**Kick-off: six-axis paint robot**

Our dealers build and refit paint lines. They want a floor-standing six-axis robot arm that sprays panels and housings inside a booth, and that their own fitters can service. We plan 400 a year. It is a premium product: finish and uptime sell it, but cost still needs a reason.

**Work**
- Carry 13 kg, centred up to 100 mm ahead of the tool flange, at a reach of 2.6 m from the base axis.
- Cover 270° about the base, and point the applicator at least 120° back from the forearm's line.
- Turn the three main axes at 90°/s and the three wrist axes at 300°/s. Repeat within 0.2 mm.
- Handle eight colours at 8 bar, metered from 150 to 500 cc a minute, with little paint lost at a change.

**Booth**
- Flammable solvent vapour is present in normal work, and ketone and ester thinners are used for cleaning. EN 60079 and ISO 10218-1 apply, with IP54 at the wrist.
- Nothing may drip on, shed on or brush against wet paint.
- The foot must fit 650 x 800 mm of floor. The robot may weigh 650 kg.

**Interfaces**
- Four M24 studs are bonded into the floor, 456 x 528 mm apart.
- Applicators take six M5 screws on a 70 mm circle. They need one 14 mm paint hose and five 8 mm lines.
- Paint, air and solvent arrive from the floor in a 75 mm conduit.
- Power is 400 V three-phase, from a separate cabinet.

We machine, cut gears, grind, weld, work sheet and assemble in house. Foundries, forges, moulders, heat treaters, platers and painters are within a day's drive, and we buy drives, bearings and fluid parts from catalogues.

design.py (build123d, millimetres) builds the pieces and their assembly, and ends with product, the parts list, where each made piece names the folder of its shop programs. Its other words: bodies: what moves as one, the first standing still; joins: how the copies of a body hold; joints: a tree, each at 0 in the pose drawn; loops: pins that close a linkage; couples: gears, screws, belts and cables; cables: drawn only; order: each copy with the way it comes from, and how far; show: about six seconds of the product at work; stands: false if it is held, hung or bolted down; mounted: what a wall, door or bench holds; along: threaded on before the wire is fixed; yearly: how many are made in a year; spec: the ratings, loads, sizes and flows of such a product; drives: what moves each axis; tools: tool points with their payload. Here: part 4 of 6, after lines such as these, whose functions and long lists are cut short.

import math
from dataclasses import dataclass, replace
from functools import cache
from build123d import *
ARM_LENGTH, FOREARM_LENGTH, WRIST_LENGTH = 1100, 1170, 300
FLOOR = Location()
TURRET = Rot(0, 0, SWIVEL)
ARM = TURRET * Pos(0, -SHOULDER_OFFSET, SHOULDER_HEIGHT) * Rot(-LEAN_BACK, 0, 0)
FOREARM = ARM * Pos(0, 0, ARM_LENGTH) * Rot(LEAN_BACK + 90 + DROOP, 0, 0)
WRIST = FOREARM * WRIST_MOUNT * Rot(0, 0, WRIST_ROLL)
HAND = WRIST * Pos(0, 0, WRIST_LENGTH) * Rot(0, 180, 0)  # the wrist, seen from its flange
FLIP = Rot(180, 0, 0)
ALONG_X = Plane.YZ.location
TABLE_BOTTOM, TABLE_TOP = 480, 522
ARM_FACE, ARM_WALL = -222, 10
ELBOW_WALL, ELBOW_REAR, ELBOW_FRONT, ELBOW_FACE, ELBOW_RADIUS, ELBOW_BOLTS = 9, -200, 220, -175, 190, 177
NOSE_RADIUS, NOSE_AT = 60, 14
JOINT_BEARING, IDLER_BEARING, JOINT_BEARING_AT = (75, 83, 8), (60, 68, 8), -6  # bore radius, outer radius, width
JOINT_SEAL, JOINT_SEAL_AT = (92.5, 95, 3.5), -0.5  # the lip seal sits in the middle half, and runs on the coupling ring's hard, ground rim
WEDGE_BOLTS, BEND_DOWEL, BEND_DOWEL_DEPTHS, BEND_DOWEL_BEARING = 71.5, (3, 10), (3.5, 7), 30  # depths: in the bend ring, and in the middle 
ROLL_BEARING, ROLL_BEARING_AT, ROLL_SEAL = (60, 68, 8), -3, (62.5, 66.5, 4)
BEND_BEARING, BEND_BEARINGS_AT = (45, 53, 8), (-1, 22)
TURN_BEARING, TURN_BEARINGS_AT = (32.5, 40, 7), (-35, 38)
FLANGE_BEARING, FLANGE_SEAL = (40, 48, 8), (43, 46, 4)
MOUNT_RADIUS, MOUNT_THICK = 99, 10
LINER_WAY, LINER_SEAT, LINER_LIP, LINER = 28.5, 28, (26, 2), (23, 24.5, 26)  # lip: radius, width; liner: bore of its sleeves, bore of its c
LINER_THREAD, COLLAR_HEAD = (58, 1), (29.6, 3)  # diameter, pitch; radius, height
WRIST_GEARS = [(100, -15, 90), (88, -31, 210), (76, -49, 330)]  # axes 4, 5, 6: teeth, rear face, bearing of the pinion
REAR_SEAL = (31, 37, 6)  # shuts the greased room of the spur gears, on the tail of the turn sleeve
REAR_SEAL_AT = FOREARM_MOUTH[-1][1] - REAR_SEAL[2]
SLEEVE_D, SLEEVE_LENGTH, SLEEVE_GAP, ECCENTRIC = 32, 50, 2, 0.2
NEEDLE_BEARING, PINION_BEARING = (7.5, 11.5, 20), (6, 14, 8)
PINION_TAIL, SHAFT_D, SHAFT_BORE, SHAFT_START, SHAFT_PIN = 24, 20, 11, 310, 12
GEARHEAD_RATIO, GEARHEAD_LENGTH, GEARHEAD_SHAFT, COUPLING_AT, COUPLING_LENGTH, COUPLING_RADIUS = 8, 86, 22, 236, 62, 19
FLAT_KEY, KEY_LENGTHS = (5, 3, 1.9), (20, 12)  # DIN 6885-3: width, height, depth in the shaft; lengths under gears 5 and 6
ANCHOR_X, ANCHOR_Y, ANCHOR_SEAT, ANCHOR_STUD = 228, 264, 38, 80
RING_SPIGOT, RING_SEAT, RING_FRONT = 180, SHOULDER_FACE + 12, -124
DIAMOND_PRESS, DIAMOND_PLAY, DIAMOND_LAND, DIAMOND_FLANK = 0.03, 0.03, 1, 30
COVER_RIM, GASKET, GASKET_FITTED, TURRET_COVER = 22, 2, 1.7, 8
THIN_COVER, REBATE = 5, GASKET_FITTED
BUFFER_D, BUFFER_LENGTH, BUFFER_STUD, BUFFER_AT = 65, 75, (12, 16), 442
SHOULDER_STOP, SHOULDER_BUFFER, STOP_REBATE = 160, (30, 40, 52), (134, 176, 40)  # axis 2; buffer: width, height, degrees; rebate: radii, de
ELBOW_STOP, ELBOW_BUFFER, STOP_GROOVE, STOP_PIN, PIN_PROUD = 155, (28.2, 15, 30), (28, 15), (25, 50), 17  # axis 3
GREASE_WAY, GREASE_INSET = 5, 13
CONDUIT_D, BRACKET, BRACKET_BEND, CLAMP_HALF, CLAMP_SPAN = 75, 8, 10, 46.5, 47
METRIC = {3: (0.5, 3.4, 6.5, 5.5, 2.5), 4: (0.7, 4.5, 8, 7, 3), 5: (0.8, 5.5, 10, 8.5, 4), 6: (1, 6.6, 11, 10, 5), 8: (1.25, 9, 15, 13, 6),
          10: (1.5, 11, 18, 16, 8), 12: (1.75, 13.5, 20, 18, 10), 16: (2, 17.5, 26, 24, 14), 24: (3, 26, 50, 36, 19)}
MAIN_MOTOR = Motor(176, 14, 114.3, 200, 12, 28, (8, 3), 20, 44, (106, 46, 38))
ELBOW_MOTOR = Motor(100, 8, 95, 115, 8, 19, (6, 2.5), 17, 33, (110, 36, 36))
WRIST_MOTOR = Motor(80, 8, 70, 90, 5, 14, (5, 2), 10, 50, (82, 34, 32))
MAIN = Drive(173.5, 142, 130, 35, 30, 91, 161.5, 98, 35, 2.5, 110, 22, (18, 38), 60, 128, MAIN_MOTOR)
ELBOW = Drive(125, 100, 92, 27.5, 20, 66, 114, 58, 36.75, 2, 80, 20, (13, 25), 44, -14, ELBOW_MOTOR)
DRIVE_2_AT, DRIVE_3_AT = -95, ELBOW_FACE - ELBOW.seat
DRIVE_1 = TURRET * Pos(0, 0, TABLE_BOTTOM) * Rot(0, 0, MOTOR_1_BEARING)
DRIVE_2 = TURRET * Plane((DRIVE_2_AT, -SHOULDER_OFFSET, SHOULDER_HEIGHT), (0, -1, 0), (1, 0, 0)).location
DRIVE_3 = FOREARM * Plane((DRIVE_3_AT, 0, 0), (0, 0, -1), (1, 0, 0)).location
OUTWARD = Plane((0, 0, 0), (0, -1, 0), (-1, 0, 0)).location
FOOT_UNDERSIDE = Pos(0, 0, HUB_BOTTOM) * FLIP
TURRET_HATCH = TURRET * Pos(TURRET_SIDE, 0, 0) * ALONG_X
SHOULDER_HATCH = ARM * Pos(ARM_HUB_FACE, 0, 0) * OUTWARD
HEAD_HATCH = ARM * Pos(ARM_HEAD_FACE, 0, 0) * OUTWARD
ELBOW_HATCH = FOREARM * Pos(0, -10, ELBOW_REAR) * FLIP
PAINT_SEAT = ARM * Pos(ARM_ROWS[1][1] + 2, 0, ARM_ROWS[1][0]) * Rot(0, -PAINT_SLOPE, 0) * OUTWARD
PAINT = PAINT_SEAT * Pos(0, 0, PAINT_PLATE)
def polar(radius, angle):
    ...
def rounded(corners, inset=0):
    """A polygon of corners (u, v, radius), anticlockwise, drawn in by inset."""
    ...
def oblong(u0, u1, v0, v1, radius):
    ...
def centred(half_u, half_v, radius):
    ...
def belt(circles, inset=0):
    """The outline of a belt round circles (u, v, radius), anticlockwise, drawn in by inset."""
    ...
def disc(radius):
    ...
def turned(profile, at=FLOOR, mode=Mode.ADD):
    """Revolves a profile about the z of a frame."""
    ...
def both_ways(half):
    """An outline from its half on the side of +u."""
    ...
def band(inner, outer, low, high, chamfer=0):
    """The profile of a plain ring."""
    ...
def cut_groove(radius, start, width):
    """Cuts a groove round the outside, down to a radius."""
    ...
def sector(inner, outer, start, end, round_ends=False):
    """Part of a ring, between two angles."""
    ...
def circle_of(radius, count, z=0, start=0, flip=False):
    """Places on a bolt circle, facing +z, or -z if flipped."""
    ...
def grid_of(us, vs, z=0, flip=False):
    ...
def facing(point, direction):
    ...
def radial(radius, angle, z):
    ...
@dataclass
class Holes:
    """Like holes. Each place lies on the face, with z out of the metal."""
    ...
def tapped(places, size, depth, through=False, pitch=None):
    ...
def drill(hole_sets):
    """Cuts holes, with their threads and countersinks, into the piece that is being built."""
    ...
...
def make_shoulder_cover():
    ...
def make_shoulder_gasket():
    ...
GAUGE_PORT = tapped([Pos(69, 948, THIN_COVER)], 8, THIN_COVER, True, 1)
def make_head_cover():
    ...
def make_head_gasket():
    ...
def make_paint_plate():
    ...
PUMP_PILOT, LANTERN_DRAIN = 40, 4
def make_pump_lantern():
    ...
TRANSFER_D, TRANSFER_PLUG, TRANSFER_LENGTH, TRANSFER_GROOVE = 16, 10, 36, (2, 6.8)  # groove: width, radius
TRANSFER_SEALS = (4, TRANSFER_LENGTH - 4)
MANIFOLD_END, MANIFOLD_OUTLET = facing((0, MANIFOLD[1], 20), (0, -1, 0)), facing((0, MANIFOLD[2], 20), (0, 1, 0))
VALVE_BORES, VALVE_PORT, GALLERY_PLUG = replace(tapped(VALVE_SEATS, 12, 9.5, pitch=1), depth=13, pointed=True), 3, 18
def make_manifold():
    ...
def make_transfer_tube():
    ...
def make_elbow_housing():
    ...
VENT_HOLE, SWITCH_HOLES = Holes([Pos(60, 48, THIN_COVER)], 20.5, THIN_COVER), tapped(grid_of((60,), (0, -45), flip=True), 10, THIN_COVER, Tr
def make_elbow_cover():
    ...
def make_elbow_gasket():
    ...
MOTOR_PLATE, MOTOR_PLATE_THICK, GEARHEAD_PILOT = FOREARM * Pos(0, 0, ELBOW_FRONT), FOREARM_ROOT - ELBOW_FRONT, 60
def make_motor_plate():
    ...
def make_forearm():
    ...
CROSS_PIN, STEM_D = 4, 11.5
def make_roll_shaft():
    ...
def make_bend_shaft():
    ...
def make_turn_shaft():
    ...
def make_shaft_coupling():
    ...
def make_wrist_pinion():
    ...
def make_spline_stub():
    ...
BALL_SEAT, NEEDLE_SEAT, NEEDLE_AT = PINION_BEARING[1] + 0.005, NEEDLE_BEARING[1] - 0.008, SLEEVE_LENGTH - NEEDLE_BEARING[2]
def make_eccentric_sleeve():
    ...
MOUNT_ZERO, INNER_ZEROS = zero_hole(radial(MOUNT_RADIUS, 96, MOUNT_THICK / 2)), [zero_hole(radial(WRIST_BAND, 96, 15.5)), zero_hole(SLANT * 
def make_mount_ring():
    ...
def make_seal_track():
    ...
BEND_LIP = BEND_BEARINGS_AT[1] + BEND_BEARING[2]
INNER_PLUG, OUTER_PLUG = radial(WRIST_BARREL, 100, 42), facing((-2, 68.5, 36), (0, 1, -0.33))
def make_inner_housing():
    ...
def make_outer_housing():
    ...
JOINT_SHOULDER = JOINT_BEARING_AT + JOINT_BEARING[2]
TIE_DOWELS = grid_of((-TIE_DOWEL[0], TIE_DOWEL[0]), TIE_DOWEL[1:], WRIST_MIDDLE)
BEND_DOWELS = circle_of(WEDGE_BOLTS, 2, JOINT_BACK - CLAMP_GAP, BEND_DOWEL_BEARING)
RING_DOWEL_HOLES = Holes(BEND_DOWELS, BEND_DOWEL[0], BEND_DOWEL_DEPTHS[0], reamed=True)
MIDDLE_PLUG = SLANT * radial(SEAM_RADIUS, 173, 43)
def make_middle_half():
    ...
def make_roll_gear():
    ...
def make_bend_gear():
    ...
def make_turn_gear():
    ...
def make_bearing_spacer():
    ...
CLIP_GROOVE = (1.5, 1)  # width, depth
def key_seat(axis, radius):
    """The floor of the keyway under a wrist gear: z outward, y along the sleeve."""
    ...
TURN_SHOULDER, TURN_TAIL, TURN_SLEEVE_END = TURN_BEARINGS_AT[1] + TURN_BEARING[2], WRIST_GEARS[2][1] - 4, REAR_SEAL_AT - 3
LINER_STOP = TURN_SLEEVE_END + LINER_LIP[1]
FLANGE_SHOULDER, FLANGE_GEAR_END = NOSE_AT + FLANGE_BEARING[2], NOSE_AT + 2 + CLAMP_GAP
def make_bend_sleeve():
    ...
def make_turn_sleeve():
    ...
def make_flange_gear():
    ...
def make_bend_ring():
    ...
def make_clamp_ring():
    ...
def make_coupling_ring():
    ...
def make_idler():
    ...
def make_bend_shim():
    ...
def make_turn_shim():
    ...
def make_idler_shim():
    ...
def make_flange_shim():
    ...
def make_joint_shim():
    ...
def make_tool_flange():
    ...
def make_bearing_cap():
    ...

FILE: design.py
# The liner parts the grease from the hoses. It is a PTFE bellows with folds 7 deep. With the wrist bent right back it lies at a radius of 76, where each fold opens and
# shuts by 1 mm and strains its wall by 1.3 %. Both cuffs are crimped on the bench, and it goes in and out as one, from the flange: the rear sleeve slides into the turn
# sleeve on an O-ring, where the bellows' own spring keeps it on the lip, and the collar screws into the tool flange. Both ends turn alike
LINER_SHOULDER, LINER_SLEEVE_LENGTH = 14, 30
FOLD_BORE, FOLD_PITCH, FOLD_WALL, CUFF_FOLDS = 19, 3, 0.4, 4
CUFF_END = LINER_SLEEVE_LENGTH + 1 + CUFF_FOLDS * FOLD_PITCH
LINER_SPIGOT = [(LINER[1], LINER_SHOULDER), (LINER[1], LINER_SLEEVE_LENGTH, 0.5), (LINER[0], LINER_SLEEVE_LENGTH, 0.4), (LINER[0], LINER_SHOULDER - 2), (LINER[2], 0)]
LINER_SLEEVE_PROFILE = [(LINER_SEAT - 0.05, 0, 0.6), (LINER_SEAT - 0.05, LINER_SHOULDER, 0.6), *LINER_SPIGOT]
LINER_COLLAR_PROFILE = [(COLLAR_HEAD[0], 0, 0.3), COLLAR_HEAD, (LINER_THREAD[0] / 2, COLLAR_HEAD[1]), (LINER_THREAD[0] / 2, LINER_SHOULDER, 0.7), *LINER_SPIGOT]
LINER_GROOVE, COLLAR_RELIEF, COLLAR_NOTCH = (26.8, 8, 2), (28.2, COLLAR_HEAD[1], 2), (5, 2)  # grooves: radius, start, width; notches for the spanner: width, depth
LINER_ENDS = [WRIST * Pos(0, 0, LINER_STOP), HAND]


def make_liner_sleeve():
    with BuildPart() as sleeve:
        turned(LINER_SLEEVE_PROFILE)
        cut_groove(*LINER_GROOVE)
    return sleeve.part


def make_liner_collar():
    with BuildPart() as collar:
        turned(LINER_COLLAR_PROFILE)
        cut_groove(*COLLAR_RELIEF)
        Box(3 * COLLAR_HEAD[0], *COLLAR_NOTCH, align=(Align.CENTER, Align.CENTER, Align.MIN), mode=Mode.SUBTRACT)
    return collar.part


# ---------------------------------------------------------------- Bought parts

BEARING_SECTION, OUTPUT_FLANGE, PILOT_PLAY = 18, 14, 0.05


def main_bearing_places(drive):
    return OUTPUT_FLANGE - drive.length, drive.gear[0] - 12 - BEARING_SECTION


def reducer_case(drive, screws):
    race, (front, rear) = drive.output - 4, main_bearing_places(drive)
    top, pilot = drive.gear[0] - 8, drive.case - PILOT_PLAY
    profile = [(race, front + 1), (pilot, front + 1, 1), (pilot, -drive.flange_thick), (drive.flange, -drive.flange_thick, 1), (drive.flange, 0, 1), (pilot, 0), (pilot, top, 1),
               (race, top), (race, rear), (race - 8, rear), (race - 8, front + BEARING_SECTION), (race, front + BEARING_SECTION)]
    return round_piece(profile, [Holes([Pos(p.position.X, p.position.Y, 0) for p in screws.places], METRIC[screws.d][1], drive.flange_thick)])


def output_threads(drive):
    angles = HEAD_ANGLES if drive == ELBOW else range(0, 360, 360 // len(FOOT_SCREWS.places))
    return tapped([Pos(*polar(drive.output_bolts, angle), -drive.length) * FLIP for angle in angles], 12, 24)


def output_grease_way(drive):
    """From the output's face, round the main bearing, into the room of the cycloid stage."""
    race, front = drive.output - 4 - BEARING_SECTION, main_bearing_places(drive)[0]
    mouth, knee, room = Vector(drive.grease_radius, 0, -drive.length), Vector(race - 9, 0, front + 8), Vector(race, 0, front + BEARING_SECTION + 8)
    return [Holes([Rot(0, 0, drive.grease_at) * facing(end, end - knee) * Pos(0, 0, 6)], GREASE_WAY, (end - knee).length + 8) for end in (mouth, room)]

def reducer_output(drive):
    race, (front, rear), bore = drive.output - 4 - BEARING_SECTION - 0.02, main_bearing_places(drive), drive.tube - CENTRE_TUBE_WALL
    back, top, collar = rear + BEARING_SECTION + 0.02, drive.gear[0] - 6, drive.gear[1] + 0.05
    return round_piece([(bore, -drive.length), (drive.output - PILOT_PLAY, -drive.length, 1), (drive.output - PILOT_PLAY, front - 0.02), (race, front - 0.02), (race, back), (race + 8, back),
                        (race + 8, top), (drive.tube, top), (drive.tube, collar), (drive.tube + 4, collar), (drive.tube + 4, collar + 2), (drive.tube, collar + 2),
                        (drive.tube, drive.seat, 1), (bore, drive.seat, 1)], [output_threads(drive), *output_grease_way(drive)])


def reducer_bearing(drive):
    return round_piece(band(drive.output - 4 - BEARING_SECTION, drive.output - 4, 0, BEARING_SECTION, 1))


def reducer_gear(drive):
    (low, high), bore, tip = drive.gear, drive.tube + 0.02, drive.module * (drive.teeth / 2 + 1)
    return spur_gear([(bore, low - 5.95), (bore + 14, low - 5.95), (bore + 14, low), (tip, low), (tip, high), (bore, high)], drive.module, drive.teeth, low, high)


def motor_stator(motor):
    length, bore, room = motor.lengths[0], motor.shaft / 2 + 3.02, 0.28 * motor.frame
    with BuildPart() as stator:
        with BuildSketch():
            Rectangle(motor.frame, motor.frame)
            Circle(motor.bolt_circle / 2 + 1.1 * motor.screw, mode=Mode.INTERSECT)
        extrude(amount=motor.flange)
        with BuildSketch():
            RegularPolygon(motor.frame / 2 - 0.5, 8, major_radius=False, rotation=22.5)
        extrude(amount=length)
        extrude(disc(motor.pilot / 2 - 0.02), -3)
        turned([(0, -3), (bore, -3), (bore, 16), (room, 16), (room, length - 12), (8.02, length - 12), (8.02, length), (0, length)], mode=Mode.SUBTRACT)
        drill([Holes(circle_of(motor.bolt_circle / 2, 4, motor.flange, 45), METRIC[motor.screw][1], motor.flange)])
    return stator.part


def keyed_shaft(profile, radius, key, low, high):
    with BuildPart() as shaft:
        turned(profile)
        with BuildSketch(Plane(radial(radius - 3, 0, (low + high) / 2))):
            SlotOverall(high - low - 3, key[0] - 0.02, rotation=90)
        extrude(amount=3 + key[1])
    return shaft.part


def motor_rotor(motor):
    r, drum, rear, end = motor.shaft / 2, 0.28 * motor.frame - 0.6, motor.lengths[0] - 12.03, sum(motor.lengths) - 9
    return keyed_shaft([(0, -motor.tip), (r, -motor.tip, 1), (r, -motor.shoulder), (r + 3, -motor.shoulder), (r + 3, 16.03), (drum, 16.03), (drum, rear), (8, rear), (8, end), (0, end)],
                       r, motor.key, -motor.tip, -motor.shoulder)


def motor_brake(motor):
    return round_piece(band(8.5, 0.4 * motor.frame, motor.lengths[0], sum(motor.lengths[:2]), 1))


def resolver_half(motor):
    return max(0.3 * motor.frame, 31)


def motor_sockets(motor):
    """Power and resolver socket."""
    return [facing((x, resolver_half(motor), sum(motor.lengths) - motor.lengths[2] / 2), (0, 1, 0)) for x in (-12, 14)]


def socket_threads(sockets):
    return [tapped([place], size, 10) for place, size in zip(sockets, (16, 12))]


def motor_resolver(motor):
    half, start = resolver_half(motor), sum(motor.lengths[:2])
    with BuildPart() as resolver:
        extrude(Pos(0, 0, start) * oblong(-half, half, -half, half, 6), motor.lengths[2])
        extrude(Pos(0, 0, start) * disc(8.5), motor.lengths[2] - 8, mode=Mode.SUBTRACT)
        drill(socket_threads(motor_sockets(motor)))
    return resolver.part


GEARHEAD_THREADS = tapped(circle_of(35, 4, 0, 45, True), 6, 10)


def gearhead_case():
    return round_piece([(12.52, -3), (GEARHEAD_PILOT / 2 - 0.02, -3, 0.5), (GEARHEAD_PILOT / 2 - 0.02, 0), (40, 0, 1), (40, GEARHEAD_LENGTH), (35, GEARHEAD_LENGTH), (35, GEARHEAD_LENGTH - 3),
                        (12, GEARHEAD_LENGTH - 3), (12, 35.5), (30, 35.5), (30, 14), (12.52, 14)], [GEARHEAD_THREADS])


def gearhead_output():
    r, shoulder = GEARHEAD_SHAFT / 2, ELBOW_FRONT - COUPLING_AT
    return keyed_shaft([(0, -40), (r, -40, 1), (r, shoulder), (12.5, shoulder), (12.5, 14.03), (29, 14.03), (29, 35.47), (0, 35.47)], r, (6, 2.5), -40, shoulder)


def thin_ring(bearing, outer):
    bore, rim, width = bearing
    land, ridge = bore + 0.36 * (rim - bore), bore + 0.72 * (rim - bore)
    if not outer:
        return round_piece([(bore, 0, 0.3), (land, 0), (land, 0.2 * width), (ridge, width / 2), (land, 0.8 * width), (land, width), (bore, width, 0.3)])
    face = bore + 0.64 * (rim - bore)
    return round_piece([(face, 0), (rim, 0, 0.3), (rim, width, 0.3), (face, width), (face, 0.8 * width), (land + 0.04, 0.8 * width), (ridge + 0.04, width / 2),
                        (land + 0.04, 0.2 * width), (face, 0.2 * width)])


def ball_ring(outer):
    """A ring of a wrist pinion's ball bearing; the outer one carries the seals."""
    (bore, rim, width), inner_land, outer_land = PINION_BEARING, 8.55, 11.5
    if not outer:
        return round_piece(band(bore, inner_land, 0, width))
    return round_piece([*band(outer_land, rim, 0, width), (outer_land, width - 0.3), (inner_land + 0.03, width - 0.3), (inner_land + 0.03, 0.3), (outer_land, 0.3)])


def lip_seal(bore, rim, width):
    """Drawn free: the lip is smaller than its shaft, the jacket larger than its seat."""
    heel, lip, jacket = bore + 0.3 * (rim - bore), bore - 0.1 * (rim - bore), rim + 0.12
    return round_piece([(heel, 0), (jacket, 0, 0.3), (jacket, width, 0.3), (heel, width), (lip, 0.6 * width), (lip, 0.4 * width)])


def spring_seal(bore, rim, width):
    """A PTFE jacket that is open toward +z."""
    section, lip, jacket = rim - bore, bore - 0.2, rim + 0.15
    return round_piece([(bore + 0.1 * section, 0), (jacket, 0, 0.3), (jacket, width, 0.2), (rim - 0.2 * section, width), (rim - 0.25 * section, 0.25 * width),
                        (bore + 0.3 * section, 0.25 * width), (bore + 0.2 * section, width), (lip, width, 0.2), (lip, 0.7 * width)])


def liner_cuff():
    """A plain end of the bellows, with its first folds."""
    starts, half = [CUFF_END - FOLD_PITCH * k for k in range(CUFF_FOLDS, 0, -1)], FOLD_PITCH / 2
    crest, root = LINER[2] - FOLD_WALL, FOLD_BORE + FOLD_WALL
    outside = [(r, z + rise) for z in starts for r, rise in ((LINER[2], FOLD_WALL), (root, FOLD_WALL), (root, half), (LINER[2], half))]
    inside = [(r, z + rise) for z in starts for r, rise in ((FOLD_BORE, 0), (FOLD_BORE, half + FOLD_WALL), (crest, half + FOLD_WALL), (crest, FOLD_PITCH))]
    return round_piece([(LINER[1] - 0.02, starts[0]), (LINER[1] - 0.02, LINER_SHOULDER), (LINER[2], LINER_SHOULDER), *outside, (LINER[2], CUFF_END), *inside[::-1]])


def o_ring(bore, cord):
    with BuildPart() as ring:
        Torus((bore + cord) / 2, cord / 2)
    return ring.part


@cache
def screw(standard, d, length):
    head, key = METRIC[d][3] / 2, METRIC[d][4]
    shank = [(0, -length), (d / 2, -length, min(0.12 * d, 0.6))]
    top, profile = {"ISO4762": (d, [(d / 2, 0), (head, 0), (head, d, 0.1 * d)]),
                    "ISO7380": (0.55 * d, [(d / 2, 0), (min(0.95 * d, 5.25), 0), (min(0.95 * d, 5.25), 0.08 * d), (0.72 * d, 0.38 * d), (0.38 * d, 0.55 * d)]),
                    "ISO10642": (0, [(d / 2, -0.62 * d), (1.12 * d, 0)]),
                    "ISO4026": (0, [(d / 2, 0, 0.4)])}[standard]
    key = {"ISO4762": key, "ISO4026": d / 2}.get(standard, {3: 2, 4: 2.5, 5: 3, 6: 4}.get(d))
    with BuildPart() as bolt:
        turned(shank + profile + [(0, top)])
        with BuildSketch(Plane.XY.offset(top)):
            RegularPolygon(key / 2, 6, major_radius=False)
        extrude(amount=-0.5 * d, mode=Mode.SUBTRACT)
    return bolt.part


def fitting(d, length, hexagon, body=()):
    """A part that screws in by a thread below z = 0: a hexagon (across flats, height), then round steps (radius, height)."""
    with BuildPart() as part:
        turned([(0, -length), (d / 2, -length, 0.6), (d / 2, 0), (0, 0)])
        z = 0
        if hexagon:
            with BuildSketch():
                RegularPolygon(hexagon[0] / 2, 6, major_radius=False)
            extrude(amount=(z := hexagon[1]))
        for radius, height in body:
            turned([(0, z), (radius, z), (radius, z + height, min(radius, height) / 6), (0, z + height)])
            z += height
    return part.part


def socket_plug(d, length):
    with BuildPart() as plug:
        turned(band(0, d / 2, -length, 0, 0.6))
        with BuildSketch():
            RegularPolygon(min(d / 4, 5), 6, major_radius=False)
        extrude(amount=-length / 2, mode=Mode.SUBTRACT)
    return plug.part


def nut(d, flats, height):
    with BuildPart() as part:
        with BuildSketch():
            RegularPolygon(flats / 2, 6, major_radius=False)
            Circle(d / 2, mode=Mode.SUBTRACT)
        extrude(amount=height)
    return part.part


def hose_elbow():
    with BuildPart() as elbow:
        add(fitting(12, 8, (17, 8), [(7, 24), (9.5, 20)]))
        turned([(0, 0), (7, 0), (7, 16), (8.5, 16), (8.5, 28), (4.5, 30), (4.5, 46, 1), (0, 46)], facing((0, 0, 41), (0, -1, 0.35)))
    return elbow.part


PUMP_SIZE = (116, 134, 64)  # width, length, and height over the plate
REGULATOR_SEAT, TRIGGER_SEAT = Pos(-8, 36, PUMP_SIZE[2]), facing((14, PUMP_SIZE[1] / 2, 36), (0, 1, 0))
PUMP_PORTS = [Pos(x, y, PUMP_SIZE[2]) for x, y in ((-44, -16), (-16, -50), (30, -54))]
# Two ports at the pump's back open into its outlet, ahead of the trigger valve. The sensor stops the drive at 9 bar; at 10 the relief valve returns the
# whole flow to the inlet. Valves and hoses bear 20
RELIEF_SEAT, SENSOR_SEAT = (facing((-PUMP_SIZE[0] / 2, y, 19), (-1, 0, 0)) for y in (25, -15))
SENSOR_LENGTH = 44
PUMP_THREADS = [tapped([REGULATOR_SEAT, TRIGGER_SEAT], 16, 12), tapped(PUMP_PORTS, 12, 10), tapped([RELIEF_SEAT, SENSOR_SEAT], 12, 12, pitch=1), PUMP_SCREWS.threads(PUMP)]
PUMP_GEARS, PUMP_MOTOR_LENGTH = (28, 38), 128
# The coupling: radius, length of a hub and of the disc; the radius and the key of the motor's shaft and of the pump's
OLDHAM_RADIUS, OLDHAM_HUB, OLDHAM_DISC, OLDHAM_SHAFTS = 16, 12, 8, [(7, (5, 2)), (6, (4, 1.5))]
PUMP_RECESS = OLDHAM_DISC + OLDHAM_HUB + 1
PUMP_SOCKETS = [Pos(x, 0, PUMP_MOTOR_LENGTH) for x in (-12, 14)]
PUMP_MOTOR_THREADS = [PUMP_MOTOR_SCREWS.threads(PUMP_MOTOR_AT), *socket_threads(PUMP_SOCKETS)]


def pump_rotor_profile(play=0):
    r, low, high = OLDHAM_SHAFTS[1][0], PUMP_GEARS[0] - play, PUMP_GEARS[1] + play
    return [(0, OLDHAM_DISC), (r, OLDHAM_DISC, 0.8), (r, PUMP_RECESS), (8 + play, PUMP_RECESS), (8 + play, low), (16 + play, low), (16 + play, high), (8 + play, high),
            (8 + play, high + 10), (0, high + 10)]


def pump_rotor():
    return keyed_shaft(pump_rotor_profile(), *OLDHAM_SHAFTS[1], OLDHAM_DISC, PUMP_RECESS)


def pump_coupling():
    with BuildPart() as coupling:
        turned(band(0, OLDHAM_RADIUS, -OLDHAM_HUB, OLDHAM_DISC + OLDHAM_HUB, 0.5))
        for (radius, (width, height)), floor, side in zip(OLDHAM_SHAFTS, (0, OLDHAM_DISC - 0.2), (-1, 1)):
            with BuildSketch(Plane.XY.offset(floor)):
                Circle(radius + 0.01)
                Rectangle(radius + height + 0.3, width, align=(Align.MIN, Align.CENTER))
            extrude(amount=side * (OLDHAM_HUB + 1), mode=Mode.SUBTRACT)
    return coupling.part


def pump_motor_case():
    pilot = PUMP_PILOT / 2 - 0.02
    return round_piece([(8.53, -3), (pilot, -3, 0.5), (pilot, 0), (30, 0, 0.5), (30, PUMP_MOTOR_LENGTH, 2), (0, PUMP_MOTOR_LENGTH), (0, 30), (20, 30), (20, 14), (8.53, 14)],
                       PUMP_MOTOR_THREADS)


def pump_motor_output():
    (r, key), tip = OLDHAM_SHAFTS[0], -LANTERN_BARREL[1]
    return keyed_shaft([(0, tip), (r, tip, 1), (r, -3), (8.5, -3), (8.5, 14.03), (19, 14.03), (19, 29.97), (0, 29.97)], r, key, tip, -3)


def colour_valve():
    r, seat = VALVE_BORES.d / 2, VALVE_BORES.depth
    with BuildPart() as valve:
        add(fitting(12, 8, (17, 6), [(10.5, 40), (7, 8), (4, 10)]))
        turned([(0, 0), (r - 0.5, 0), (r - 0.5, -seat - 0.3), (VALVE_PORT / 2, tip := -seat - 0.6 * (r - VALVE_PORT / 2)), (0, tip)])
    return valve.part


PILOT_PORT = tapped([radial(19, 115, 44)], 10, 9, pitch=1)


def trigger_valve():
    with BuildPart() as valve:
        add(fitting(16, 10, (24, 14), [(19, 40), (15, 8), (20, 38)]))
        drill([PILOT_PORT])
    return valve.part


def paint_pump():
    base = LANTERN_FLANGE[1]
    with BuildPart() as pump:
        extrude(Pos(0, 0, base) * centred(PUMP_SIZE[0] / 2, PUMP_SIZE[1] / 2, 8), PUMP_SIZE[2] - base)
        chamfer(pump.edges().group_by(Axis.Z)[-1], 2)
        # Seams of the gear plate
        for z in PUMP_GEARS:
            with BuildSketch(Plane.XY.offset(z)):
                Rectangle(PUMP_SIZE[0] + 2, PUMP_SIZE[1] + 2)
                RectangleRounded(PUMP_SIZE[0] - 2, PUMP_SIZE[1] - 2, 7, mode=Mode.SUBTRACT)
            extrude(amount=0.6, both=True, mode=Mode.SUBTRACT)
        # Spigot, and the recess for the coupling
        turned([(0, base - 2.5), (PUMP_PILOT / 2 - 0.02, base - 2.5, 0.4), (PUMP_PILOT / 2 - 0.02, base), (0, base)], PUMP_SHAFT)
        turned(band(0, OLDHAM_RADIUS + 1.5, 0, PUMP_RECESS), PUMP_SHAFT, Mode.SUBTRACT)
        turned(pump_rotor_profile(0.03), PUMP_SHAFT, Mode.SUBTRACT)
        drill([*PUMP_THREADS, Holes([facing((-PUMP_AT[0], -PUMP_SIZE[1] / 2, 20), (0, -1, 0))], TRANSFER_D, TRANSFER_PLUG + 0.5, sink=TRANSFER_D + 1.5)])
    return pump.part


def barrel(bore):
    return [(bore / 2, -45, 3), (46, -45, 1.5), (46, 45, 1.5), (bore / 2, 45, 3)]


def conduit_ring(bore, ears=()):
    """The part of a swivelling holder that turns. The gripping ring is drawn shut by a screw and nut in either ear."""
    with BuildPart() as ring:
        turned(barrel(bore), Pos(0, 0, SWIVEL_DROP) * Rot(90, 0, 0))
        for hand in ears:
            ear = Pos(hand * 52, 0, SWIVEL_DROP)
            extrude(ear * centred(10, 12, 4), 12, both=True)
            turned(band(0, 5, -18, 18, 0.6), ear)
        turned(band(0, 18, 4.05, 13.5))
        turned(band(0, 10.05, 4, 11.05), mode=Mode.SUBTRACT)
    return ring.part


def harness_clamp():
    with BuildPart() as clamp:
        add(fitting(8, 12, (13, 6), [(5, CLAMP_STEM - COMB_SEAT - 7)]))
        turned(band(COMB_SEAT, COMB_SEAT + 3, -COMB / 2, COMB / 2, 0.5), Pos(0, 0, CLAMP_STEM) * Rot(90, 0, 0))
    return clamp.part


def hose_ring():
    bore = PAINT_HOSE / 2 + GUN_LINE
    with BuildPart() as ring:
        add(fitting(*HOSE_STUD, (13, 6), [(5, HOSE_STEM - bore - 8)]))
        turned(band(bore, bore + 5, -HOSE_GRIP / 2, HOSE_GRIP / 2, 1.5), Pos(0, 0, HOSE_STEM) * Rot(90, 0, 0))
    return ring.part


def power_socket():
    with BuildPart() as socket:
        extrude(centred(*SOCKET_FLANGE, 4), SOCKET_SCREWS.grip)
        extrude(centred(SOCKET_FLANGE[0], SOCKET_CUTOUT[1] + 5, 4), 28)
        extrude(centred(*SOCKET_CUTOUT, 2), SOCKET_BACK, mode=Mode.SUBTRACT)
        drill([SOCKET_SCREWS.through(POWER_SOCKET_AT)])
    return socket.part


def terminal_block():
    with BuildPart() as block:
        extrude(centred(47, 6, 3), TERMINAL_SCREWS.grip)
        extrude(centred(35, 11, 1), 18)
        drill([TERMINAL_SCREWS.through(TERMINAL_BLOCK_AT)])
    return block.part


FLOW_SWITCH_LENGTH, FLOW_SWITCH_THREAD = 40, tapped([FLIP], 20, 14, pitch=PORT_PITCH)


def flow_switch():
    """It screws on the exhaust valve's shank as its nut; the air enters by the cross hole."""
    return round_piece(band(0, 18, 0, FLOW_SWITCH_LENGTH, 1), [replace(FLOW_SWITCH_THREAD, depth=32), Holes([radial(18, 0, 24)], 14, 36)])


def clamp_half():
    """Half a barrel clamp for the conduit, with the screws of DIN 3015-1 group 7: its back on z = 0, the conduit along y."""
    with BuildPart() as half:
        turned(barrel(CONDUIT_D), Pos(0, 0, CLAMP_HALF) * Rot(90, 0, 0))
        split(bisect_by=Plane.XY.offset(CLAMP_HALF), keep=Keep.BOTTOM)
        extrude(Plane.XZ * rounded(both_ways([(60.5, 0, 6), (60.5, CLAMP_HALF, 0)])), 15, both=True)
        extrude(Plane.XZ * Pos(0, CLAMP_HALF) * disc(CONDUIT_D / 2), 15, both=True, mode=Mode.SUBTRACT)
        drill([Holes(grid_of((-CLAMP_SPAN, CLAMP_SPAN), (0,), 0, True), d, depth) for d, depth in ((11, 11), (6.6, CLAMP_HALF))])
    return half.part


def earth_lug():
    with BuildPart() as lug:
        extrude(belt([(0, 0, 5.5), (13, 0, 2.5)]), 1)
        extrude(Pos(*LUG_MOUTH) * ALONG_X * disc(3), -10)
        extrude(disc(3.25), 1, mode=Mode.SUBTRACT)
    return lug.part


def battery_pack():
    with BuildPart() as pack:
        extrude(oblong(-44, 44, -12, 12, 5), 3)
        extrude(oblong(-31, 31, -26, 26, 6), 20)
        drill([BATTERY_SCREWS.through(BATTERY_AT)])
    return pack.part


def flat_key(length):
    with BuildPart() as key:
        with BuildSketch():
            SlotOverall(length - 0.04, FLAT_KEY[0] - 0.02, rotation=90)
        extrude(amount=FLAT_KEY[1])
    return key.part


def circlip(radius):
    with BuildPart() as clip:
        extrude(Pos(0, 0, -0.02) * sector(radius - CLIP_GROOVE[1], radius + 3, 100, 440), 0.07 - CLIP_GROOVE[0])
    return clip.part


def pin(d, length):
    return round_piece(band(0, d / 2, 0, length, 0.1 * d))


def diamond_pin(d, length, shank):
    """A dowel with its round, oversize shank below z = 0. Its head bears on two lands, and is relieved along x."""
    head, radius, slope = length - shank, (d - DIAMOND_PLAY) / 2, math.tan(math.radians(DIAMOND_FLANK))
    tight, tip = (d + DIAMOND_PRESS) / 2, radius + DIAMOND_LAND / 2 / slope
    with BuildPart() as dowel:
        turned([(0, -shank), (tight, -shank, 0.1 * d), (tight, 0), (radius, 0), (radius, head, 0.1 * d), (0, head)])
        with BuildSketch():
            Circle(d)
            Polygon((tip * slope, 0), (0, tip), (-tip * slope, 0), (0, -tip), mode=Mode.SUBTRACT)
        extrude(amount=head, mode=Mode.SUBTRACT)
    return dowel.part


def second_dowel(places):
    """The second place of a pair, with x toward the first."""
    return Plane(places[1].position, places[0].position - places[1].position, (0, 0, 1)).location


SCREW_SETS = [FOOT_SCREWS, FOOT_PLATE_SCREWS, CABLE_HANGER_SCREWS, RAIL_SCREW, FOOT_STRIP_SCREWS, CASE_1_SCREWS, MOTOR_1_SCREWS, TURRET_SCREWS, CASE_2_SCREWS, RING_SCREWS,
              MOTOR_2_SCREWS, TURRET_COVER_SCREWS, BRAKE_BOARD_SCREWS, MEASUREMENT_SCREWS, BATTERY_SCREWS, HANGER_SCREWS, SHELF_SCREWS, STRUT_SCREW, *CLAMP_SCREWS,
              SHOULDER_SCREWS, HEAD_SCREWS, SHOULDER_COVER_SCREWS, HEAD_COVER_SCREWS, ELBOW_STRIP_SCREWS, ARM_BRACKET_SCREWS, PAINT_PLATE_SCREWS, MANIFOLD_SCREWS, PUMP_SCREWS,
              CASE_3_SCREWS, MOTOR_3_SCREWS, ELBOW_SCREWS, ELBOW_COVER_SCREWS, *GEARHEAD_SCREWS, *KEY_SCREWS, FOREARM_SCREWS, SLEEVE_SCREWS, GUIDE_SCREWS, MOUNT_SCREWS,
              ROLL_GEAR_SCREWS, *COUPLING_SCREWS, *WEDGE_SCREWS, *TIE_SCREWS, CAP_SCREWS, FLANGE_SCREWS, *EARTH_SCREWS,
              SOCKET_SCREWS, TERMINAL_SCREWS, GUARD_SCREWS, PUMP_MOTOR_SCREWS, COMB_PLATE_SCREWS, HARNESS_SCREWS, POST_SCREWS, COLLAR_SCREW]


def screws_called(name):
    return [place * screw(s.standard, s.d, s.length) for s in SCREW_SETS if s.name == name for place in s.at()]


def placed(piece, places):
    return [place * piece for place in places]


def washers_under(screws):
    bore, outside, thickness = screws.washer
    return placed(round_piece(band(bore / 2, outside / 2, 0, thickness)), screws.at(down=thickness))


MAIN_DRIVES = [DRIVE_1, DRIVE_2]
ROTORS = [frame * drive.motor_place * Rot(0, 0, 180 / drive.pinion) for frame, drive in ((DRIVE_1, MAIN), (DRIVE_2, MAIN), (DRIVE_3, ELBOW))]
SOCKETS = [[place * socket for socket in motor_sockets(motor)] for place, motor in zip(MOTORS, [MAIN_MOTOR] * 2 + [ELBOW_MOTOR] + [WRIST_MOTOR] * 3)]
SOCKETS.append([PUMP_MOTOR_AT * socket for socket in PUMP_SOCKETS])
PORTS = [FOOT_PLATE * Pos(x, y, TURRET_COVER) for x, y, _ in FOOT_PORTS]
JOINTS, JOINT_SEATS = [JOINT_1, JOINT_2], [joint * Pos(0, 0, JOINT_BEARING_AT) for joint in (JOINT_1, JOINT_2)]
PINION_BEARINGS = [sleeve * Pos(0, ECCENTRIC) for sleeve in SLEEVES]
KEYS = [WRIST * key_seat(1, BEND_BEARING[0]), WRIST * key_seat(2, TURN_BEARING[0])]
GREASE_PLUGS = [WRIST * INNER_PLUG, HAND * OUTER_PLUG, WRIST * MIDDLE_PLUG, HAND * MIDDLE_PLUG]
# The plugs of reducers 1 to 3 on their motors' side, then on their outputs' side
RIM_PLUGS = [frame * port.places[0] * Pos(0, 0, -1) for frame, port in ((DRIVE_1, TABLE_PORT), (TURRET, TURRET_PORT), (DRIVE_3, ELBOW_PORT),
                                                                         (FLOOR, FOOT_DRAIN[0]), (ARM, HUB_DRAIN[0]), (ARM, HEAD_DRAIN[0]))]
GREASE_FITTINGS, GREASE_FITTING_LENGTH = [DRIVE_2 * SHOULDER_PORT.places[0], TURRET * GREASE_BOSS_AT[0]], 18
TRANSFER = PAINT * MANIFOLD_OUTLET * Pos(0, 0, -TRANSFER_PLUG)
VENT, PRESSURE_SWITCHES = ELBOW_HATCH * VENT_HOLE.places[0], [ELBOW_HATCH * place for place in SWITCH_HOLES.places]
FLOW_SWITCH = VENT * Pos(0, 0, -THIN_COVER) * FLIP
PILOT_FITTING = PUMP * TRIGGER_SEAT * PILOT_PORT.places[0]
PLUG_LENGTH = 26

if __name__ == "__main__":
    assembly = Compound(children=[
        FLOOR * make_foot(),  # Foot-1
        *placed(round_piece(band(12.5, 22, 0, 4)), ANCHORS),  # Anchor washer
        *placed(round_piece(band(0, 12, -ANCHOR_STUD, 0, 0.6)), [place * Pos(0, 0, ANCHOR_STUD - ANCHOR_SEAT) for place in ANCHORS]),  # Anchor stud
        *placed(nut(24, 36, 21.5), [place * Pos(0, 0, 4) for place in ANCHORS]),  # Anchor nut
        FOOT_UNDERSIDE * make_foot_gasket(),  # Foot gasket-1
        FOOT_PLATE * make_foot_plate(),  # Foot plate-1
        POWER_SOCKET_AT * power_socket(),  # Power socket-1
        TERMINAL_BLOCK_AT * terminal_block(),  # Terminal block-1
        PORTS[0] * fitting(16, TURRET_COVER, (24, 6), [(11, 8)]),  # Signal socket-1
        PORTS[1] * fitting(12, TURRET_COVER, (17, 6), [(7, 8)]),  # Purge socket-1
        PORTS[2] * fitting(12, 10, (17, 6), [(7, 8)]),  # Purge inlet-1
        *placed(fitting(16, 8, (36, 4), [(10, 7)]), SWIVELS),  # Conduit swivel
        SWIVELS[0] * conduit_ring(CONDUIT_D + 5),  # Conduit fairlead-1
        SWIVELS[1] * conduit_ring(CONDUIT_D, (1, -1)),  # Conduit holder-1
        *placed(fitting(*BUFFER_STUD, None, [(BUFFER_D / 2, BUFFER_LENGTH)]), BUFFER_SEATS),  # Stop buffer
        *placed(round_piece(BUFFER_CAP), BUFFER_SEATS),  # Buffer cap
        CABLE_HANGER * make_cable_hanger(),  # Cable hanger-1
        CABLE_HANGER * Pos(0, 0, -RAIL_DROP) * OUTWARD * make_cable_rail(),  # Cable rail-1

        FLOOR * make_foot_index_strip(),  # Foot index strip-1
        *placed(reducer_case(MAIN, CASE_1_SCREWS), MAIN_DRIVES),  # Main reducer case
        *placed(reducer_output(MAIN), [Pos(0, 0, TABLE_BOTTOM), ARM * Pos(DRIVE_2_AT, 0, 0) * ALONG_X * Rot(0, 0, 180)]),  # Main reducer output
        *placed(reducer_bearing(MAIN), [frame * Pos(0, 0, z) for frame in MAIN_DRIVES for z in main_bearing_places(MAIN)]),  # Main reducer bearing
        *placed(reducer_gear(MAIN), MAIN_DRIVES),  # Main reducer gear
        *placed(lip_seal(MAIN.tube, MAIN.tube + TUBE_SEAL[0], TUBE_SEAL[1]), [frame * Pos(0, 0, gear_rooms(MAIN)["seal"][2]) for frame in MAIN_DRIVES]),  # Main tube seal
        *placed(motor_stator(MAIN_MOTOR), MOTORS[:2]),  # Main motor stator
        *placed(motor_rotor(MAIN_MOTOR), ROTORS[:2]),  # Main motor rotor
        *placed(motor_brake(MAIN_MOTOR), MOTORS[:2]),  # Main motor brake
        *placed(motor_resolver(MAIN_MOTOR), MOTORS[:2]),  # Main motor resolver
        *placed(make_main_pinion(), ROTORS[:2]),  # Main pinion
        *placed(fitting(16, 8, None, [(11, 16), (9, PLUG_LENGTH - 16)]), [pair[0] for pair in SOCKETS]),  # Power plug
        *placed(fitting(12, 8, None, [(8, 16), (6, PLUG_LENGTH - 16)]), [pair[1] for pair in SOCKETS]),  # Resolver plug
        *placed(make_foot_comb(), COMB_PLACES[:2]),  # Foot comb
        *placed(make_shoulder_comb(), COMB_PLACES[2:4]),  # Shoulder comb
        *placed(make_elbow_comb(), COMB_PLACES[4:]),  # Elbow comb
        TURRET * make_harness_bracket(),  # Harness bracket-1
        *placed(harness_clamp(), [ARM * place for place in HARNESS_CLAMPS]),  # Harness clamp
        COMB_PLATE * make_comb_plate(),  # Comb plate-1
        *placed(round_piece(band(3.2, 6, 0, COMB_SPACER)), COMB_PLATE_SCREWS.at(down=COMB_PLATE_SCREWS.grip)),  # Comb spacer
        *placed(earth_lug(), EARTH_POINTS),  # Earth lug
        DRIVE_1 * make_turntable(),  # Turntable-1
        DRIVE_1 * POST_SEAT * make_stop_post(),  # Stop post-1
        *placed(make_shoulder_buffer(), [DRIVE_2 * Rot(0, 0, angle) * Pos(0, 0, RING_FRONT + STOP_REBATE[2] - SHOULDER_BUFFER[1]) for angle in SHOULDER_BUFFERS_AT]),  # Shoulder buffer
        *placed(make_elbow_buffer(), [ARM * ELBOW_AXIS * Rot(0, 0, angle) * Pos(0, 0, ARM_FACE - STOP_GROOVE[1]) for angle in ELBOW_BUFFERS_AT]),  # Elbow buffer
        DRIVE_3 * Pos(ELBOW_STOP, 0, -PIN_PROUD) * pin(STOP_PIN[0] + 0.015, STOP_PIN[1]),  # Stop pin-1
        DRIVE_1 * TURRET_DOWELS[0] * Pos(0, 0, -12) * pin(8, 20),  # Turret dowel-1
        DRIVE_1 * second_dowel(TURRET_DOWELS) * diamond_pin(8, 20, 12),  # Turret diamond pin-1
        *washers_under(TURRET_SCREWS),  # Turret washer
        TURRET * make_turret(),  # Turret-1
        DRIVE_2 * make_shoulder_ring(),  # Shoulder ring-1
        DRIVE_2 * make_shoulder_gear_case(),  # Shoulder gear case-1
        *washers_under(CASE_2_SCREWS),  # Case washer
        TURRET_HATCH * make_turret_gasket(),  # Turret gasket-1
        COVER_INSIDE * make_turret_cover(),  # Turret cover-1
        *placed(round_piece(band(1.5, 2.1, 0, STANDOFF)), [COVER_INSIDE * place * FLIP for place in STANDOFFS]),  # Standoff
        BRAKE_BOARD_AT * make_brake_release_board(),  # Brake release board-1
        *placed(fitting(10, 12.8, (13, 2), [(5, 4)]), [COVER_INSIDE * place for place in BUTTON_SEATS]),  # Button plunger
        MEASUREMENT_BOARD_AT * make_measurement_board(),  # Measurement board-1
        BATTERY_AT * battery_pack(),  # Battery pack-1
        GUARD_AT * make_button_guard(),  # Button guard-1
        TURRET * make_hose_hanger(),  # Hose hanger-1
        TURRET * make_hose_shelf(),  # Hose shelf-1
        *placed(clamp_half(), [place * half for place in CLAMPS for half in (FLOOR, Pos(0, 0, 2 * CLAMP_HALF) * FLIP)]),  # Conduit clamp half
        ARM * make_lower_arm(),  # Lower arm-1
        *placed(round_piece(band(6.5, 12, 0, SHOULDER_WASHER)), SHOULDER_SCREWS.at(down=SHOULDER_WASHER)),  # Shoulder washer
        *placed(round_piece(band(6.5, 12, 0, HEAD_WASHER)), HEAD_SCREWS.at(down=HEAD_WASHER)),  # Head washer
        SHOULDER_HATCH * Pos(0, 0, -REBATE) * make_shoulder_gasket(),  # Shoulder gasket-1
        SHOULDER_HATCH * make_shoulder_cover(),  # Shoulder cover-1
        HEAD_HATCH * Pos(0, 0, -REBATE) * make_head_gasket(),  # Head gasket-1
        HEAD_HATCH * make_head_cover(),  # Head cover-1
        HEAD_HATCH * GAUGE_PORT.places[0] * fitting(8, 6, (13, 5)),  # Gauge plug-1
        *placed(socket_plug(ACCESS_THREAD, 10), [ARM * plug for plug in ACCESS_PLUGS]),  # Access plug
        ELBOW_STRIP_SCREWS.frame * make_elbow_index_strip(),  # Elbow index strip-1
        ARM * make_arm_bracket(),  # Arm bracket-1
        PAINT_SEAT * make_paint_plate(),  # Paint plate-1
        PAINT * make_manifold(),  # Manifold-1
        PAINT * MANIFOLD_END * FLIP * pin(GALLERY, GALLERY_PLUG),  # Gallery plug-1
        *placed(colour_valve(), [PAINT * seat for seat in VALVE_SEATS]),  # Colour valve
        TRANSFER * make_transfer_tube(),  # Transfer tube-1
        *placed(o_ring(13.5, 1.5), [TRANSFER * Pos(0, 0, z) for z in TRANSFER_SEALS]),  # Transfer seal
        PUMP * paint_pump(),  # Paint pump-1
        LANTERN * pump_rotor(),  # Pump rotor-1
        LANTERN * make_pump_lantern(),  # Pump lantern-1
        LANTERN * pump_coupling(),  # Pump coupling-1
        PUMP * RELIEF_SEAT * fitting(12, 10, (19, 8), [(9, 26), (6, 6)]),  # Relief valve-1
        PUMP * SENSOR_SEAT * fitting(12, 10, (19, 8), [(9.5, SENSOR_LENGTH - 18), (6, 10)]),  # Paint pressure sensor-1
        PUMP_MOTOR_AT * pump_motor_case(),  # Pump motor case-1
        PUMP_MOTOR_AT * pump_motor_output(),  # Pump motor output-1
        PUMP * REGULATOR_SEAT * fitting(16, 10, (24, 6), [(36, 22)]),  # Regulator body-1
        PUMP * REGULATOR_SEAT * round_piece([(0, 28), (36, 28), (34, 48, 7), (0, 50)]),  # Regulator bonnet-1
        PUMP * TRIGGER_SEAT * trigger_valve(),  # Trigger valve-1
        PILOT_FITTING * round_piece([(2, -7), (5, -7, 0.6), (5, 0), (14, 0), (14, 12, 1.5), (8, 12), (8, 3), (2, 3)]),  # Pilot fitting-1
        *placed(hose_elbow(), [PUMP * port for port in PUMP_PORTS]),  # Hose elbow
        DRIVE_3 * reducer_case(ELBOW, CASE_3_SCREWS),  # Elbow reducer case-1
        ARM * Pos(DRIVE_3_AT, 0, ARM_LENGTH) * ALONG_X * reducer_output(ELBOW),  # Elbow reducer output-1
        *placed(reducer_bearing(ELBOW), [DRIVE_3 * Pos(0, 0, z) for z in main_bearing_places(ELBOW)]),  # Elbow reducer bearing
        DRIVE_3 * reducer_gear(ELBOW),  # Elbow reducer gear-1
        DRIVE_3 * Pos(0, 0, gear_rooms(ELBOW)["seal"][2]) * lip_seal(ELBOW.tube, ELBOW.tube + TUBE_SEAL[0], TUBE_SEAL[1]),  # Elbow tube seal-1
        DRIVE_3 * make_elbow_gear_case(),  # Elbow gear case-1
        MOTORS[2] * motor_stator(ELBOW_MOTOR),  # Elbow motor stator-1
        ROTORS[2] * motor_rotor(ELBOW_MOTOR),  # Elbow motor rotor-1
        MOTORS[2] * motor_brake(ELBOW_MOTOR),  # Elbow motor brake-1
        MOTORS[2] * motor_resolver(ELBOW_MOTOR),  # Elbow motor resolver-1
        ROTORS[2] * make_elbow_pinion(),  # Elbow pinion-1
        DRIVE_3 * ELBOW_DOWELS[0] * Pos(0, 0, -12) * pin(8, 20),  # Elbow dowel-1
        DRIVE_3 * second_dowel(ELBOW_DOWELS) * diamond_pin(8, 20, 12),  # Elbow diamond pin-1
        *washers_under(ELBOW_SCREWS),  # Elbow washer
        FOREARM * make_elbow_housing(),  # Elbow housing-1
        FOREARM * LIFTING_BOSS * fitting(12, 10, None, [(13, 6)]),  # Thread cap-1
        ELBOW_HATCH * Pos(0, 0, -REBATE) * make_elbow_gasket(),  # Elbow gasket-1
        ELBOW_HATCH * make_elbow_cover(),  # Elbow cover-1
        VENT * fitting(20, 16, (30, 6), [(16, 18)]),  # Purge valve-1
        FLOW_SWITCH * flow_switch(),  # Purge flow switch-1
        *placed(fitting(10, THIN_COVER, (19, 6), [(15, 26)]), PRESSURE_SWITCHES),  # Purge pressure switch
        MOTOR_PLATE * Pos(*FOREARM_DOWELS[0], -10) * pin(8, 30),  # Forearm dowel-1
        MOTOR_PLATE * second_dowel([Pos(x, y) for x, y in FOREARM_DOWELS]) * diamond_pin(8, 30, 10),  # Forearm diamond pin-1
        MOTOR_PLATE * make_motor_plate(),  # Motor plate-1
        *placed(motor_stator(WRIST_MOTOR), MOTORS[3:]),  # Wrist motor stator
        *placed(motor_rotor(WRIST_MOTOR), MOTORS[3:]),  # Wrist motor rotor
        *placed(motor_brake(WRIST_MOTOR), MOTORS[3:]),  # Wrist motor brake
        *placed(motor_resolver(WRIST_MOTOR), MOTORS[3:]),  # Wrist motor resolver
        *placed(gearhead_case(), GEARHEADS),  # Gearhead case
        *placed(gearhead_output(), [shaft * Pos(0, 0, ELBOW_FRONT - SHAFT_START) * FLIP for shaft in SHAFTS]),  # Gearhead output
        *placed(make_shaft_coupling(), COUPLINGS),  # Shaft coupling
        FOREARM * make_forearm(),  # Forearm-1
        *placed(round_piece([(5.25, -4), (10.5, -0.85), (10.5, 0), (5.25, 0)]), FOREARM_SCREWS.at()),  # Seat washer
        FOREARM * INSPECTION * fitting(12, 8, None, [(12, 3), (8, 4)]),  # Inspection plug-1
        FOREARM * HOSE_INLET * round_piece(band(HOSE_WAY / 2, INLET_D / 2 + 0.05, -62, 42, 1)),  # Hose grommet-1
        *placed(hose_ring(), HOSE_RINGS),  # Hose ring
        HOSE_GUIDE * make_hose_guide(),  # Hose guide-1
        HOSE_GUIDE * Pos(0, 0, GUIDE_LENGTH) * round_piece([(GUIDE_RADIUS - 0.05, -24), (31, -24, 2), (31, 8, 4), (HOSE_WAY / 2, 8, 2), (HOSE_WAY / 2, 0), (GUIDE_RADIUS - 0.05, 0)]),  # Guide cuff-1
        SHAFTS[0] * make_roll_shaft(),  # Roll shaft-1
        SHAFTS[1] * make_bend_shaft(),  # Bend shaft-1
        SHAFTS[2] * make_turn_shaft(),  # Turn shaft-1
        *placed(make_spline_stub(), SHAFTS),  # Spline stub
        *placed(pin(CROSS_PIN + 0.01, 20), [shaft * radial(-10, 90, SHAFT_PIN) for shaft in SHAFTS]),  # Stub pin
        *placed(pin(CROSS_PIN + 0.01, 20), [shaft * radial(-10, 90, length - SHAFT_PIN) for shaft, length in zip(SHAFTS, SHAFT_LENGTHS)]),  # Pinion pin
        *placed(make_wrist_pinion(), PINIONS),  # Wrist pinion
        *placed(make_eccentric_sleeve(), SLEEVES),  # Eccentric sleeve
        *placed(ball_ring(False), PINION_BEARINGS),  # Pinion bearing inner
        *placed(ball_ring(True), PINION_BEARINGS),  # Pinion bearing outer
        *placed(round_piece(band(NEEDLE_BEARING[0] + 0.012, NEEDLE_BEARING[1], NEEDLE_AT, SLEEVE_LENGTH, 0.3)), PINION_BEARINGS),  # Needle bearing
        WRIST * Pos(*MOUNT_DOWEL, -8) * pin(5, 16),  # Mount dowel-1
        WRIST * make_mount_ring(),  # Mount ring-1
        WRIST * MOUNT_ZERO.places[0] * Pos(0, 0, -MOUNT_ZERO.depth) * pin(4, 16),  # Zero pin-1
        WRIST * make_seal_track(),  # Seal track-1
        WRIST * Pos(0, 0, MOUNT_THICK) * FLIP * spring_seal(*ROLL_SEAL),  # Roll seal-1
        WRIST * Pos(0, 0, REAR_SEAL_AT) * spring_seal(*REAR_SEAL),  # Rear seal-1
        WRIST * Pos(0, 0, ROLL_BEARING_AT) * thin_ring(ROLL_BEARING, False),  # Roll bearing inner-1
        WRIST * Pos(0, 0, ROLL_BEARING_AT) * thin_ring(ROLL_BEARING, True),  # Roll bearing outer-1
        WRIST * make_inner_housing(),  # Inner housing-1
        WRIST * make_roll_gear(),  # Roll gear-1
        WRIST * make_bend_gear(),  # Bend gear-1
        WRIST * make_turn_gear(),  # Turn gear-1
        WRIST * make_bend_sleeve(),  # Bend sleeve-1
        WRIST * make_turn_sleeve(),  # Turn sleeve-1
        WRIST * make_bearing_spacer(),  # Bearing spacer-1
        WRIST * Pos(0, 0, BEND_LIP) * make_bend_shim(),  # Bend shim-1
        WRIST * Pos(0, 0, TURN_SHOULDER) * make_turn_shim(),  # Turn shim-1
        *placed(thin_ring(BEND_BEARING, False), [WRIST * Pos(0, 0, z) for z in BEND_BEARINGS_AT]),  # Bend bearing inner
        *placed(thin_ring(BEND_BEARING, True), [WRIST * Pos(0, 0, z) for z in BEND_BEARINGS_AT]),  # Bend bearing outer
        *placed(thin_ring(TURN_BEARING, False), [WRIST * Pos(0, 0, z) for z in TURN_BEARINGS_AT]),  # Turn bearing inner
        *placed(thin_ring(TURN_BEARING, True), [WRIST * Pos(0, 0, z) for z in TURN_BEARINGS_AT]),  # Turn bearing outer
        KEYS[0] * flat_key(KEY_LENGTHS[0]),  # Bend key-1
        KEYS[1] * flat_key(KEY_LENGTHS[1]),  # Turn key-1
        WRIST * Pos(0, 0, WRIST_GEARS[1][1]) * circlip(BEND_BEARING[0]),  # Bend circlip-1
        WRIST * Pos(0, 0, WRIST_GEARS[2][1]) * circlip(TURN_BEARING[0]),  # Turn circlip-1
        JOINT_1 * make_bend_ring(),  # Bend ring-1
        JOINT_1 * BEND_DOWELS[0] * Pos(0, 0, -RING_DOWEL_HOLES.depth) * pin(*BEND_DOWEL),  # Bend dowel-1
        JOINT_1 * second_dowel(BEND_DOWELS) * diamond_pin(*BEND_DOWEL, RING_DOWEL_HOLES.depth),  # Bend diamond pin-1
        JOINT_2 * make_clamp_ring(),  # Clamp ring-1
        *placed(thin_ring(JOINT_BEARING, False), JOINT_SEATS),  # Joint bearing inner
        *placed(thin_ring(JOINT_BEARING, True), JOINT_SEATS),  # Joint bearing outer
        *placed(spring_seal(*JOINT_SEAL), [joint * Pos(0, 0, JOINT_SEAL_AT) for joint in JOINTS]),  # Joint seal
        *placed(make_joint_shim(), [joint * Pos(0, 0, JOINT_SHOULDER) for joint in JOINTS]),  # Joint shim
        *placed(make_coupling_ring(), JOINTS),  # Coupling ring
        *placed(make_middle_half(), [WRIST, HAND]),  # Middle half
        *placed(pin(8, 20), [WRIST * place * Pos(0, 0, -11) for place in TIE_DOWELS]),  # Middle dowel
        *placed(make_idler_shim(), [joint * Pos(0, 0, JOINT_SHOULDER) for joint in JOINTS]),  # Idler shim
        *placed(make_idler(), JOINTS),  # Idler
        *placed(thin_ring(IDLER_BEARING, False), JOINT_SEATS),  # Idler bearing inner
        *placed(thin_ring(IDLER_BEARING, True), JOINT_SEATS),  # Idler bearing outer
        HAND * make_outer_housing(),  # Outer housing-1
        *placed(screw("ISO4026", 6, 6), GREASE_PLUGS),  # Grease plug
        *placed(socket_plug(10, 8), RIM_PLUGS),  # Rim plug
        *placed(fitting(10, 8, (14, 6), [(6.5, GREASE_FITTING_LENGTH - 6)]), GREASE_FITTINGS),  # Grease fitting
        HAND * make_flange_gear(),  # Flange gear-1
        HAND * Pos(0, 0, FLANGE_SHOULDER) * make_flange_shim(),  # Flange shim-1
        HAND * Pos(0, 0, NOSE_AT) * thin_ring(FLANGE_BEARING, False),  # Flange bearing inner-1
        HAND * Pos(0, 0, NOSE_AT) * thin_ring(FLANGE_BEARING, True),  # Flange bearing outer-1
        HAND * Pos(0, 0, 5) * spring_seal(*FLANGE_SEAL),  # Flange seal-1
        HAND * make_bearing_cap(),  # Bearing cap-1
        HAND * make_tool_flange(),  # Tool flange-1
        LINER_ENDS[0] * make_liner_sleeve(),  # Liner sleeve-1
        LINER_ENDS[0] * Pos(0, 0, LINER_GROOVE[1] + LINER_GROOVE[2] / 2) * o_ring(53.5, 1.5),  # Liner seal-1
        LINER_ENDS[1] * make_liner_collar(),  # Liner collar-1
        *placed(liner_cuff(), LINER_ENDS),  # Liner cuff
        *placed(round_piece(band(LINER[2] - 0.02, LINER[2] + 0.8, LINER_SHOULDER + 3, LINER_SLEEVE_LENGTH - 3)), LINER_ENDS),  # Liner ferrule
        *screws_called("Countersunk screw M3x16"),  # Countersunk screw M3x16
        *screws_called("Countersunk screw M4x12"),  # Countersunk screw M4x12
        *screws_called("Countersunk screw M4x20"),  # Countersunk screw M4x20
        *screws_called("Countersunk screw M6x20"),  # Countersunk screw M6x20
        *screws_called("Set screw M5x5"),  # Set screw M5x5
        *screws_called("Set screw M6x8"),  # Set screw M6x8
        *screws_called("Cap screw M3x8"),  # Cap screw M3x8
        *screws_called("Cap screw M3x20"),  # Cap screw M3x20
        *screws_called("Cap screw M4x8"),  # Cap screw M4x8
        *screws_called("Cap screw M4x14"),  # Cap screw M4x14
        *screws_called("Cap screw M4x20"),  # Cap screw M4x20
        *screws_called("Cap screw M4x25"),  # Cap screw M4x25
        *screws_called("Cap screw M5x10"),  # Cap screw M5x10
        *screws_called("Cap screw M5x16"),  # Cap screw M5x16
        *screws_called("Cap screw M6x10"),  # Cap screw M6x10
        *screws_called("Cap screw M6x12"),  # Cap screw M6x12
        *screws_called("Cap screw M6x20"),  # Cap screw M6x20
        *screws_called("Cap screw M6x25"),  # Cap screw M6x25
        *screws_called("Cap screw M6x90"),  # Cap screw M6x90
        *screws_called("Cap screw M8x16"),  # Cap screw M8x16
        *screws_called("Cap screw M8x20"),  # Cap screw M8x20
        *screws_called("Cap screw M8x25"),  # Cap screw M8x25
        *screws_called("Cap screw M8x50"),  # Cap screw M8x50
        *screws_called("Cap screw M10x25"),  # Cap screw M10x25
        *screws_called("Cap screw M10x40"),  # Cap screw M10x40
        *screws_called("Cap screw M10x50"),  # Cap screw M10x50
        *screws_called("Cap screw M10x60"),  # Cap screw M10x60
        *screws_called("Cap screw M12x30"),  # Cap screw M12x30
        *screws_called("Cap screw M12x40"),  # Cap screw M12x40
        *screws_called("Cap screw M12x45"),  # Cap screw M12x45
        *screws_called("Cap screw M12x55"),  # Cap screw M12x55
        *screws_called("Cap screw M12x65"),  # Cap screw M12x65
        *screws_called("Cap screw M12x100"),  # Cap screw M12x100
        *screws_called("Button screw M4x10"),  # Button screw M4x10
        *screws_called("Button screw M5x12"),  # Button screw M5x12
        *screws_called("Button screw M6x10"),  # Button screw M6x10
        *screws_called("Button screw M6x20"),  # Button screw M6x20
    ])


# ---------------------------------------------------------------- Parts list

WHITE, BLACK, STEEL, BRIGHT = "#ebebe7 paint", "#1e1e22 paint", "steel", "stainless steel"
CAST, PLATE, BAR, GEAR_STEEL, MILD = "aluminium A356", "aluminium 5052-H32", "aluminium 6061-T6", "alloy steel 42CrMo4", "mild steel S235"
MADE = [
    ("ductile iron", WHITE, ["Foot", "Shoulder ring"]),
    (CAST, WHITE, ["Turntable", "Turret", "Lower arm", "Elbow gear case", "Elbow housing", "Forearm"]),
    (CAST, "aluminium", ["Shoulder gear case"]),
    (CAST, "#2a2a31 paint", ["Inner housing", "Middle half", "Outer housing"]),
    (PLATE, WHITE, ["Foot plate", "Turret cover", "Shoulder cover", "Head cover", "Elbow cover"]),
    (PLATE, "aluminium", ["Harness bracket", "Comb plate"]),
    (BAR, WHITE, ["Motor plate", "Button guard"]),
    (BAR, BLACK, ["Hose guide", "Cable rail", "Mount ring", "Bearing cap"]),
    (MILD, BLACK, ["Cable hanger", "Hose hanger", "Hose shelf", "Arm bracket"]),
    ("steel C45", STEEL, ["Shaft coupling", "Eccentric sleeve", "Bearing spacer", "Clamp ring"]),
    ("case-hardening steel 16MnCr5", STEEL, ["Wrist pinion"]),
    (GEAR_STEEL, STEEL, ["Main pinion", "Elbow pinion", "Roll gear", "Bend gear", "Turn gear", "Bend sleeve", "Turn sleeve", "Bend ring", "Coupling ring",
                         "Idler", "Flange gear", "Seal track", "Roll shaft", "Bend shaft", "Turn shaft", "Spline stub"]),
    ("stainless steel 304", BRIGHT, ["Foot index strip", "Elbow index strip", "Paint plate", "Bend shim", "Turn shim", "Idler shim", "Flange shim", "Joint shim"]),
    ("stainless steel 303", BRIGHT, ["Tool flange", "Transfer tube"]),
    ("stainless steel 303", "blackened steel", ["Manifold"]),
    (GEAR_STEEL, "blackened steel", ["Stop post"]),
    ("TPU", "black rubber", ["Shoulder buffer", "Elbow buffer"]),
    (BAR, "aluminium", ["Liner sleeve", "Liner collar", "Pump lantern"]),
    ("PTFE expanded", "#f4f4f0 plastic", ["Foot gasket", "Turret gasket", "Shoulder gasket", "Head gasket", "Elbow gasket"]),
    ("rubber NBR", "black rubber", ["Foot comb", "Shoulder comb", "Elbow comb"]),
]


def spot(frame, x=0, y=0, z=0):
    return [round(v, 4) for v in (frame * Pos(x, y, z)).position]


def way(frame, x=0, y=0, z=1):
    return [round(v, 7) for v in (frame * Pos(x, y, z)).position - frame.position]


def female(*hole_sets):
    return [{"male": False, "d": h.tap, "pitch": h.pitch, "from": spot(p), "to": spot(p, z=-h.tap_depth)} for h in hole_sets for p in h.places]


def male(d, length, pitch=None):
    return [{"male": True, "d": d, "pitch": pitch or METRIC[d][0], "from": [0, 0, 0], "to": [0, 0, -length]}]
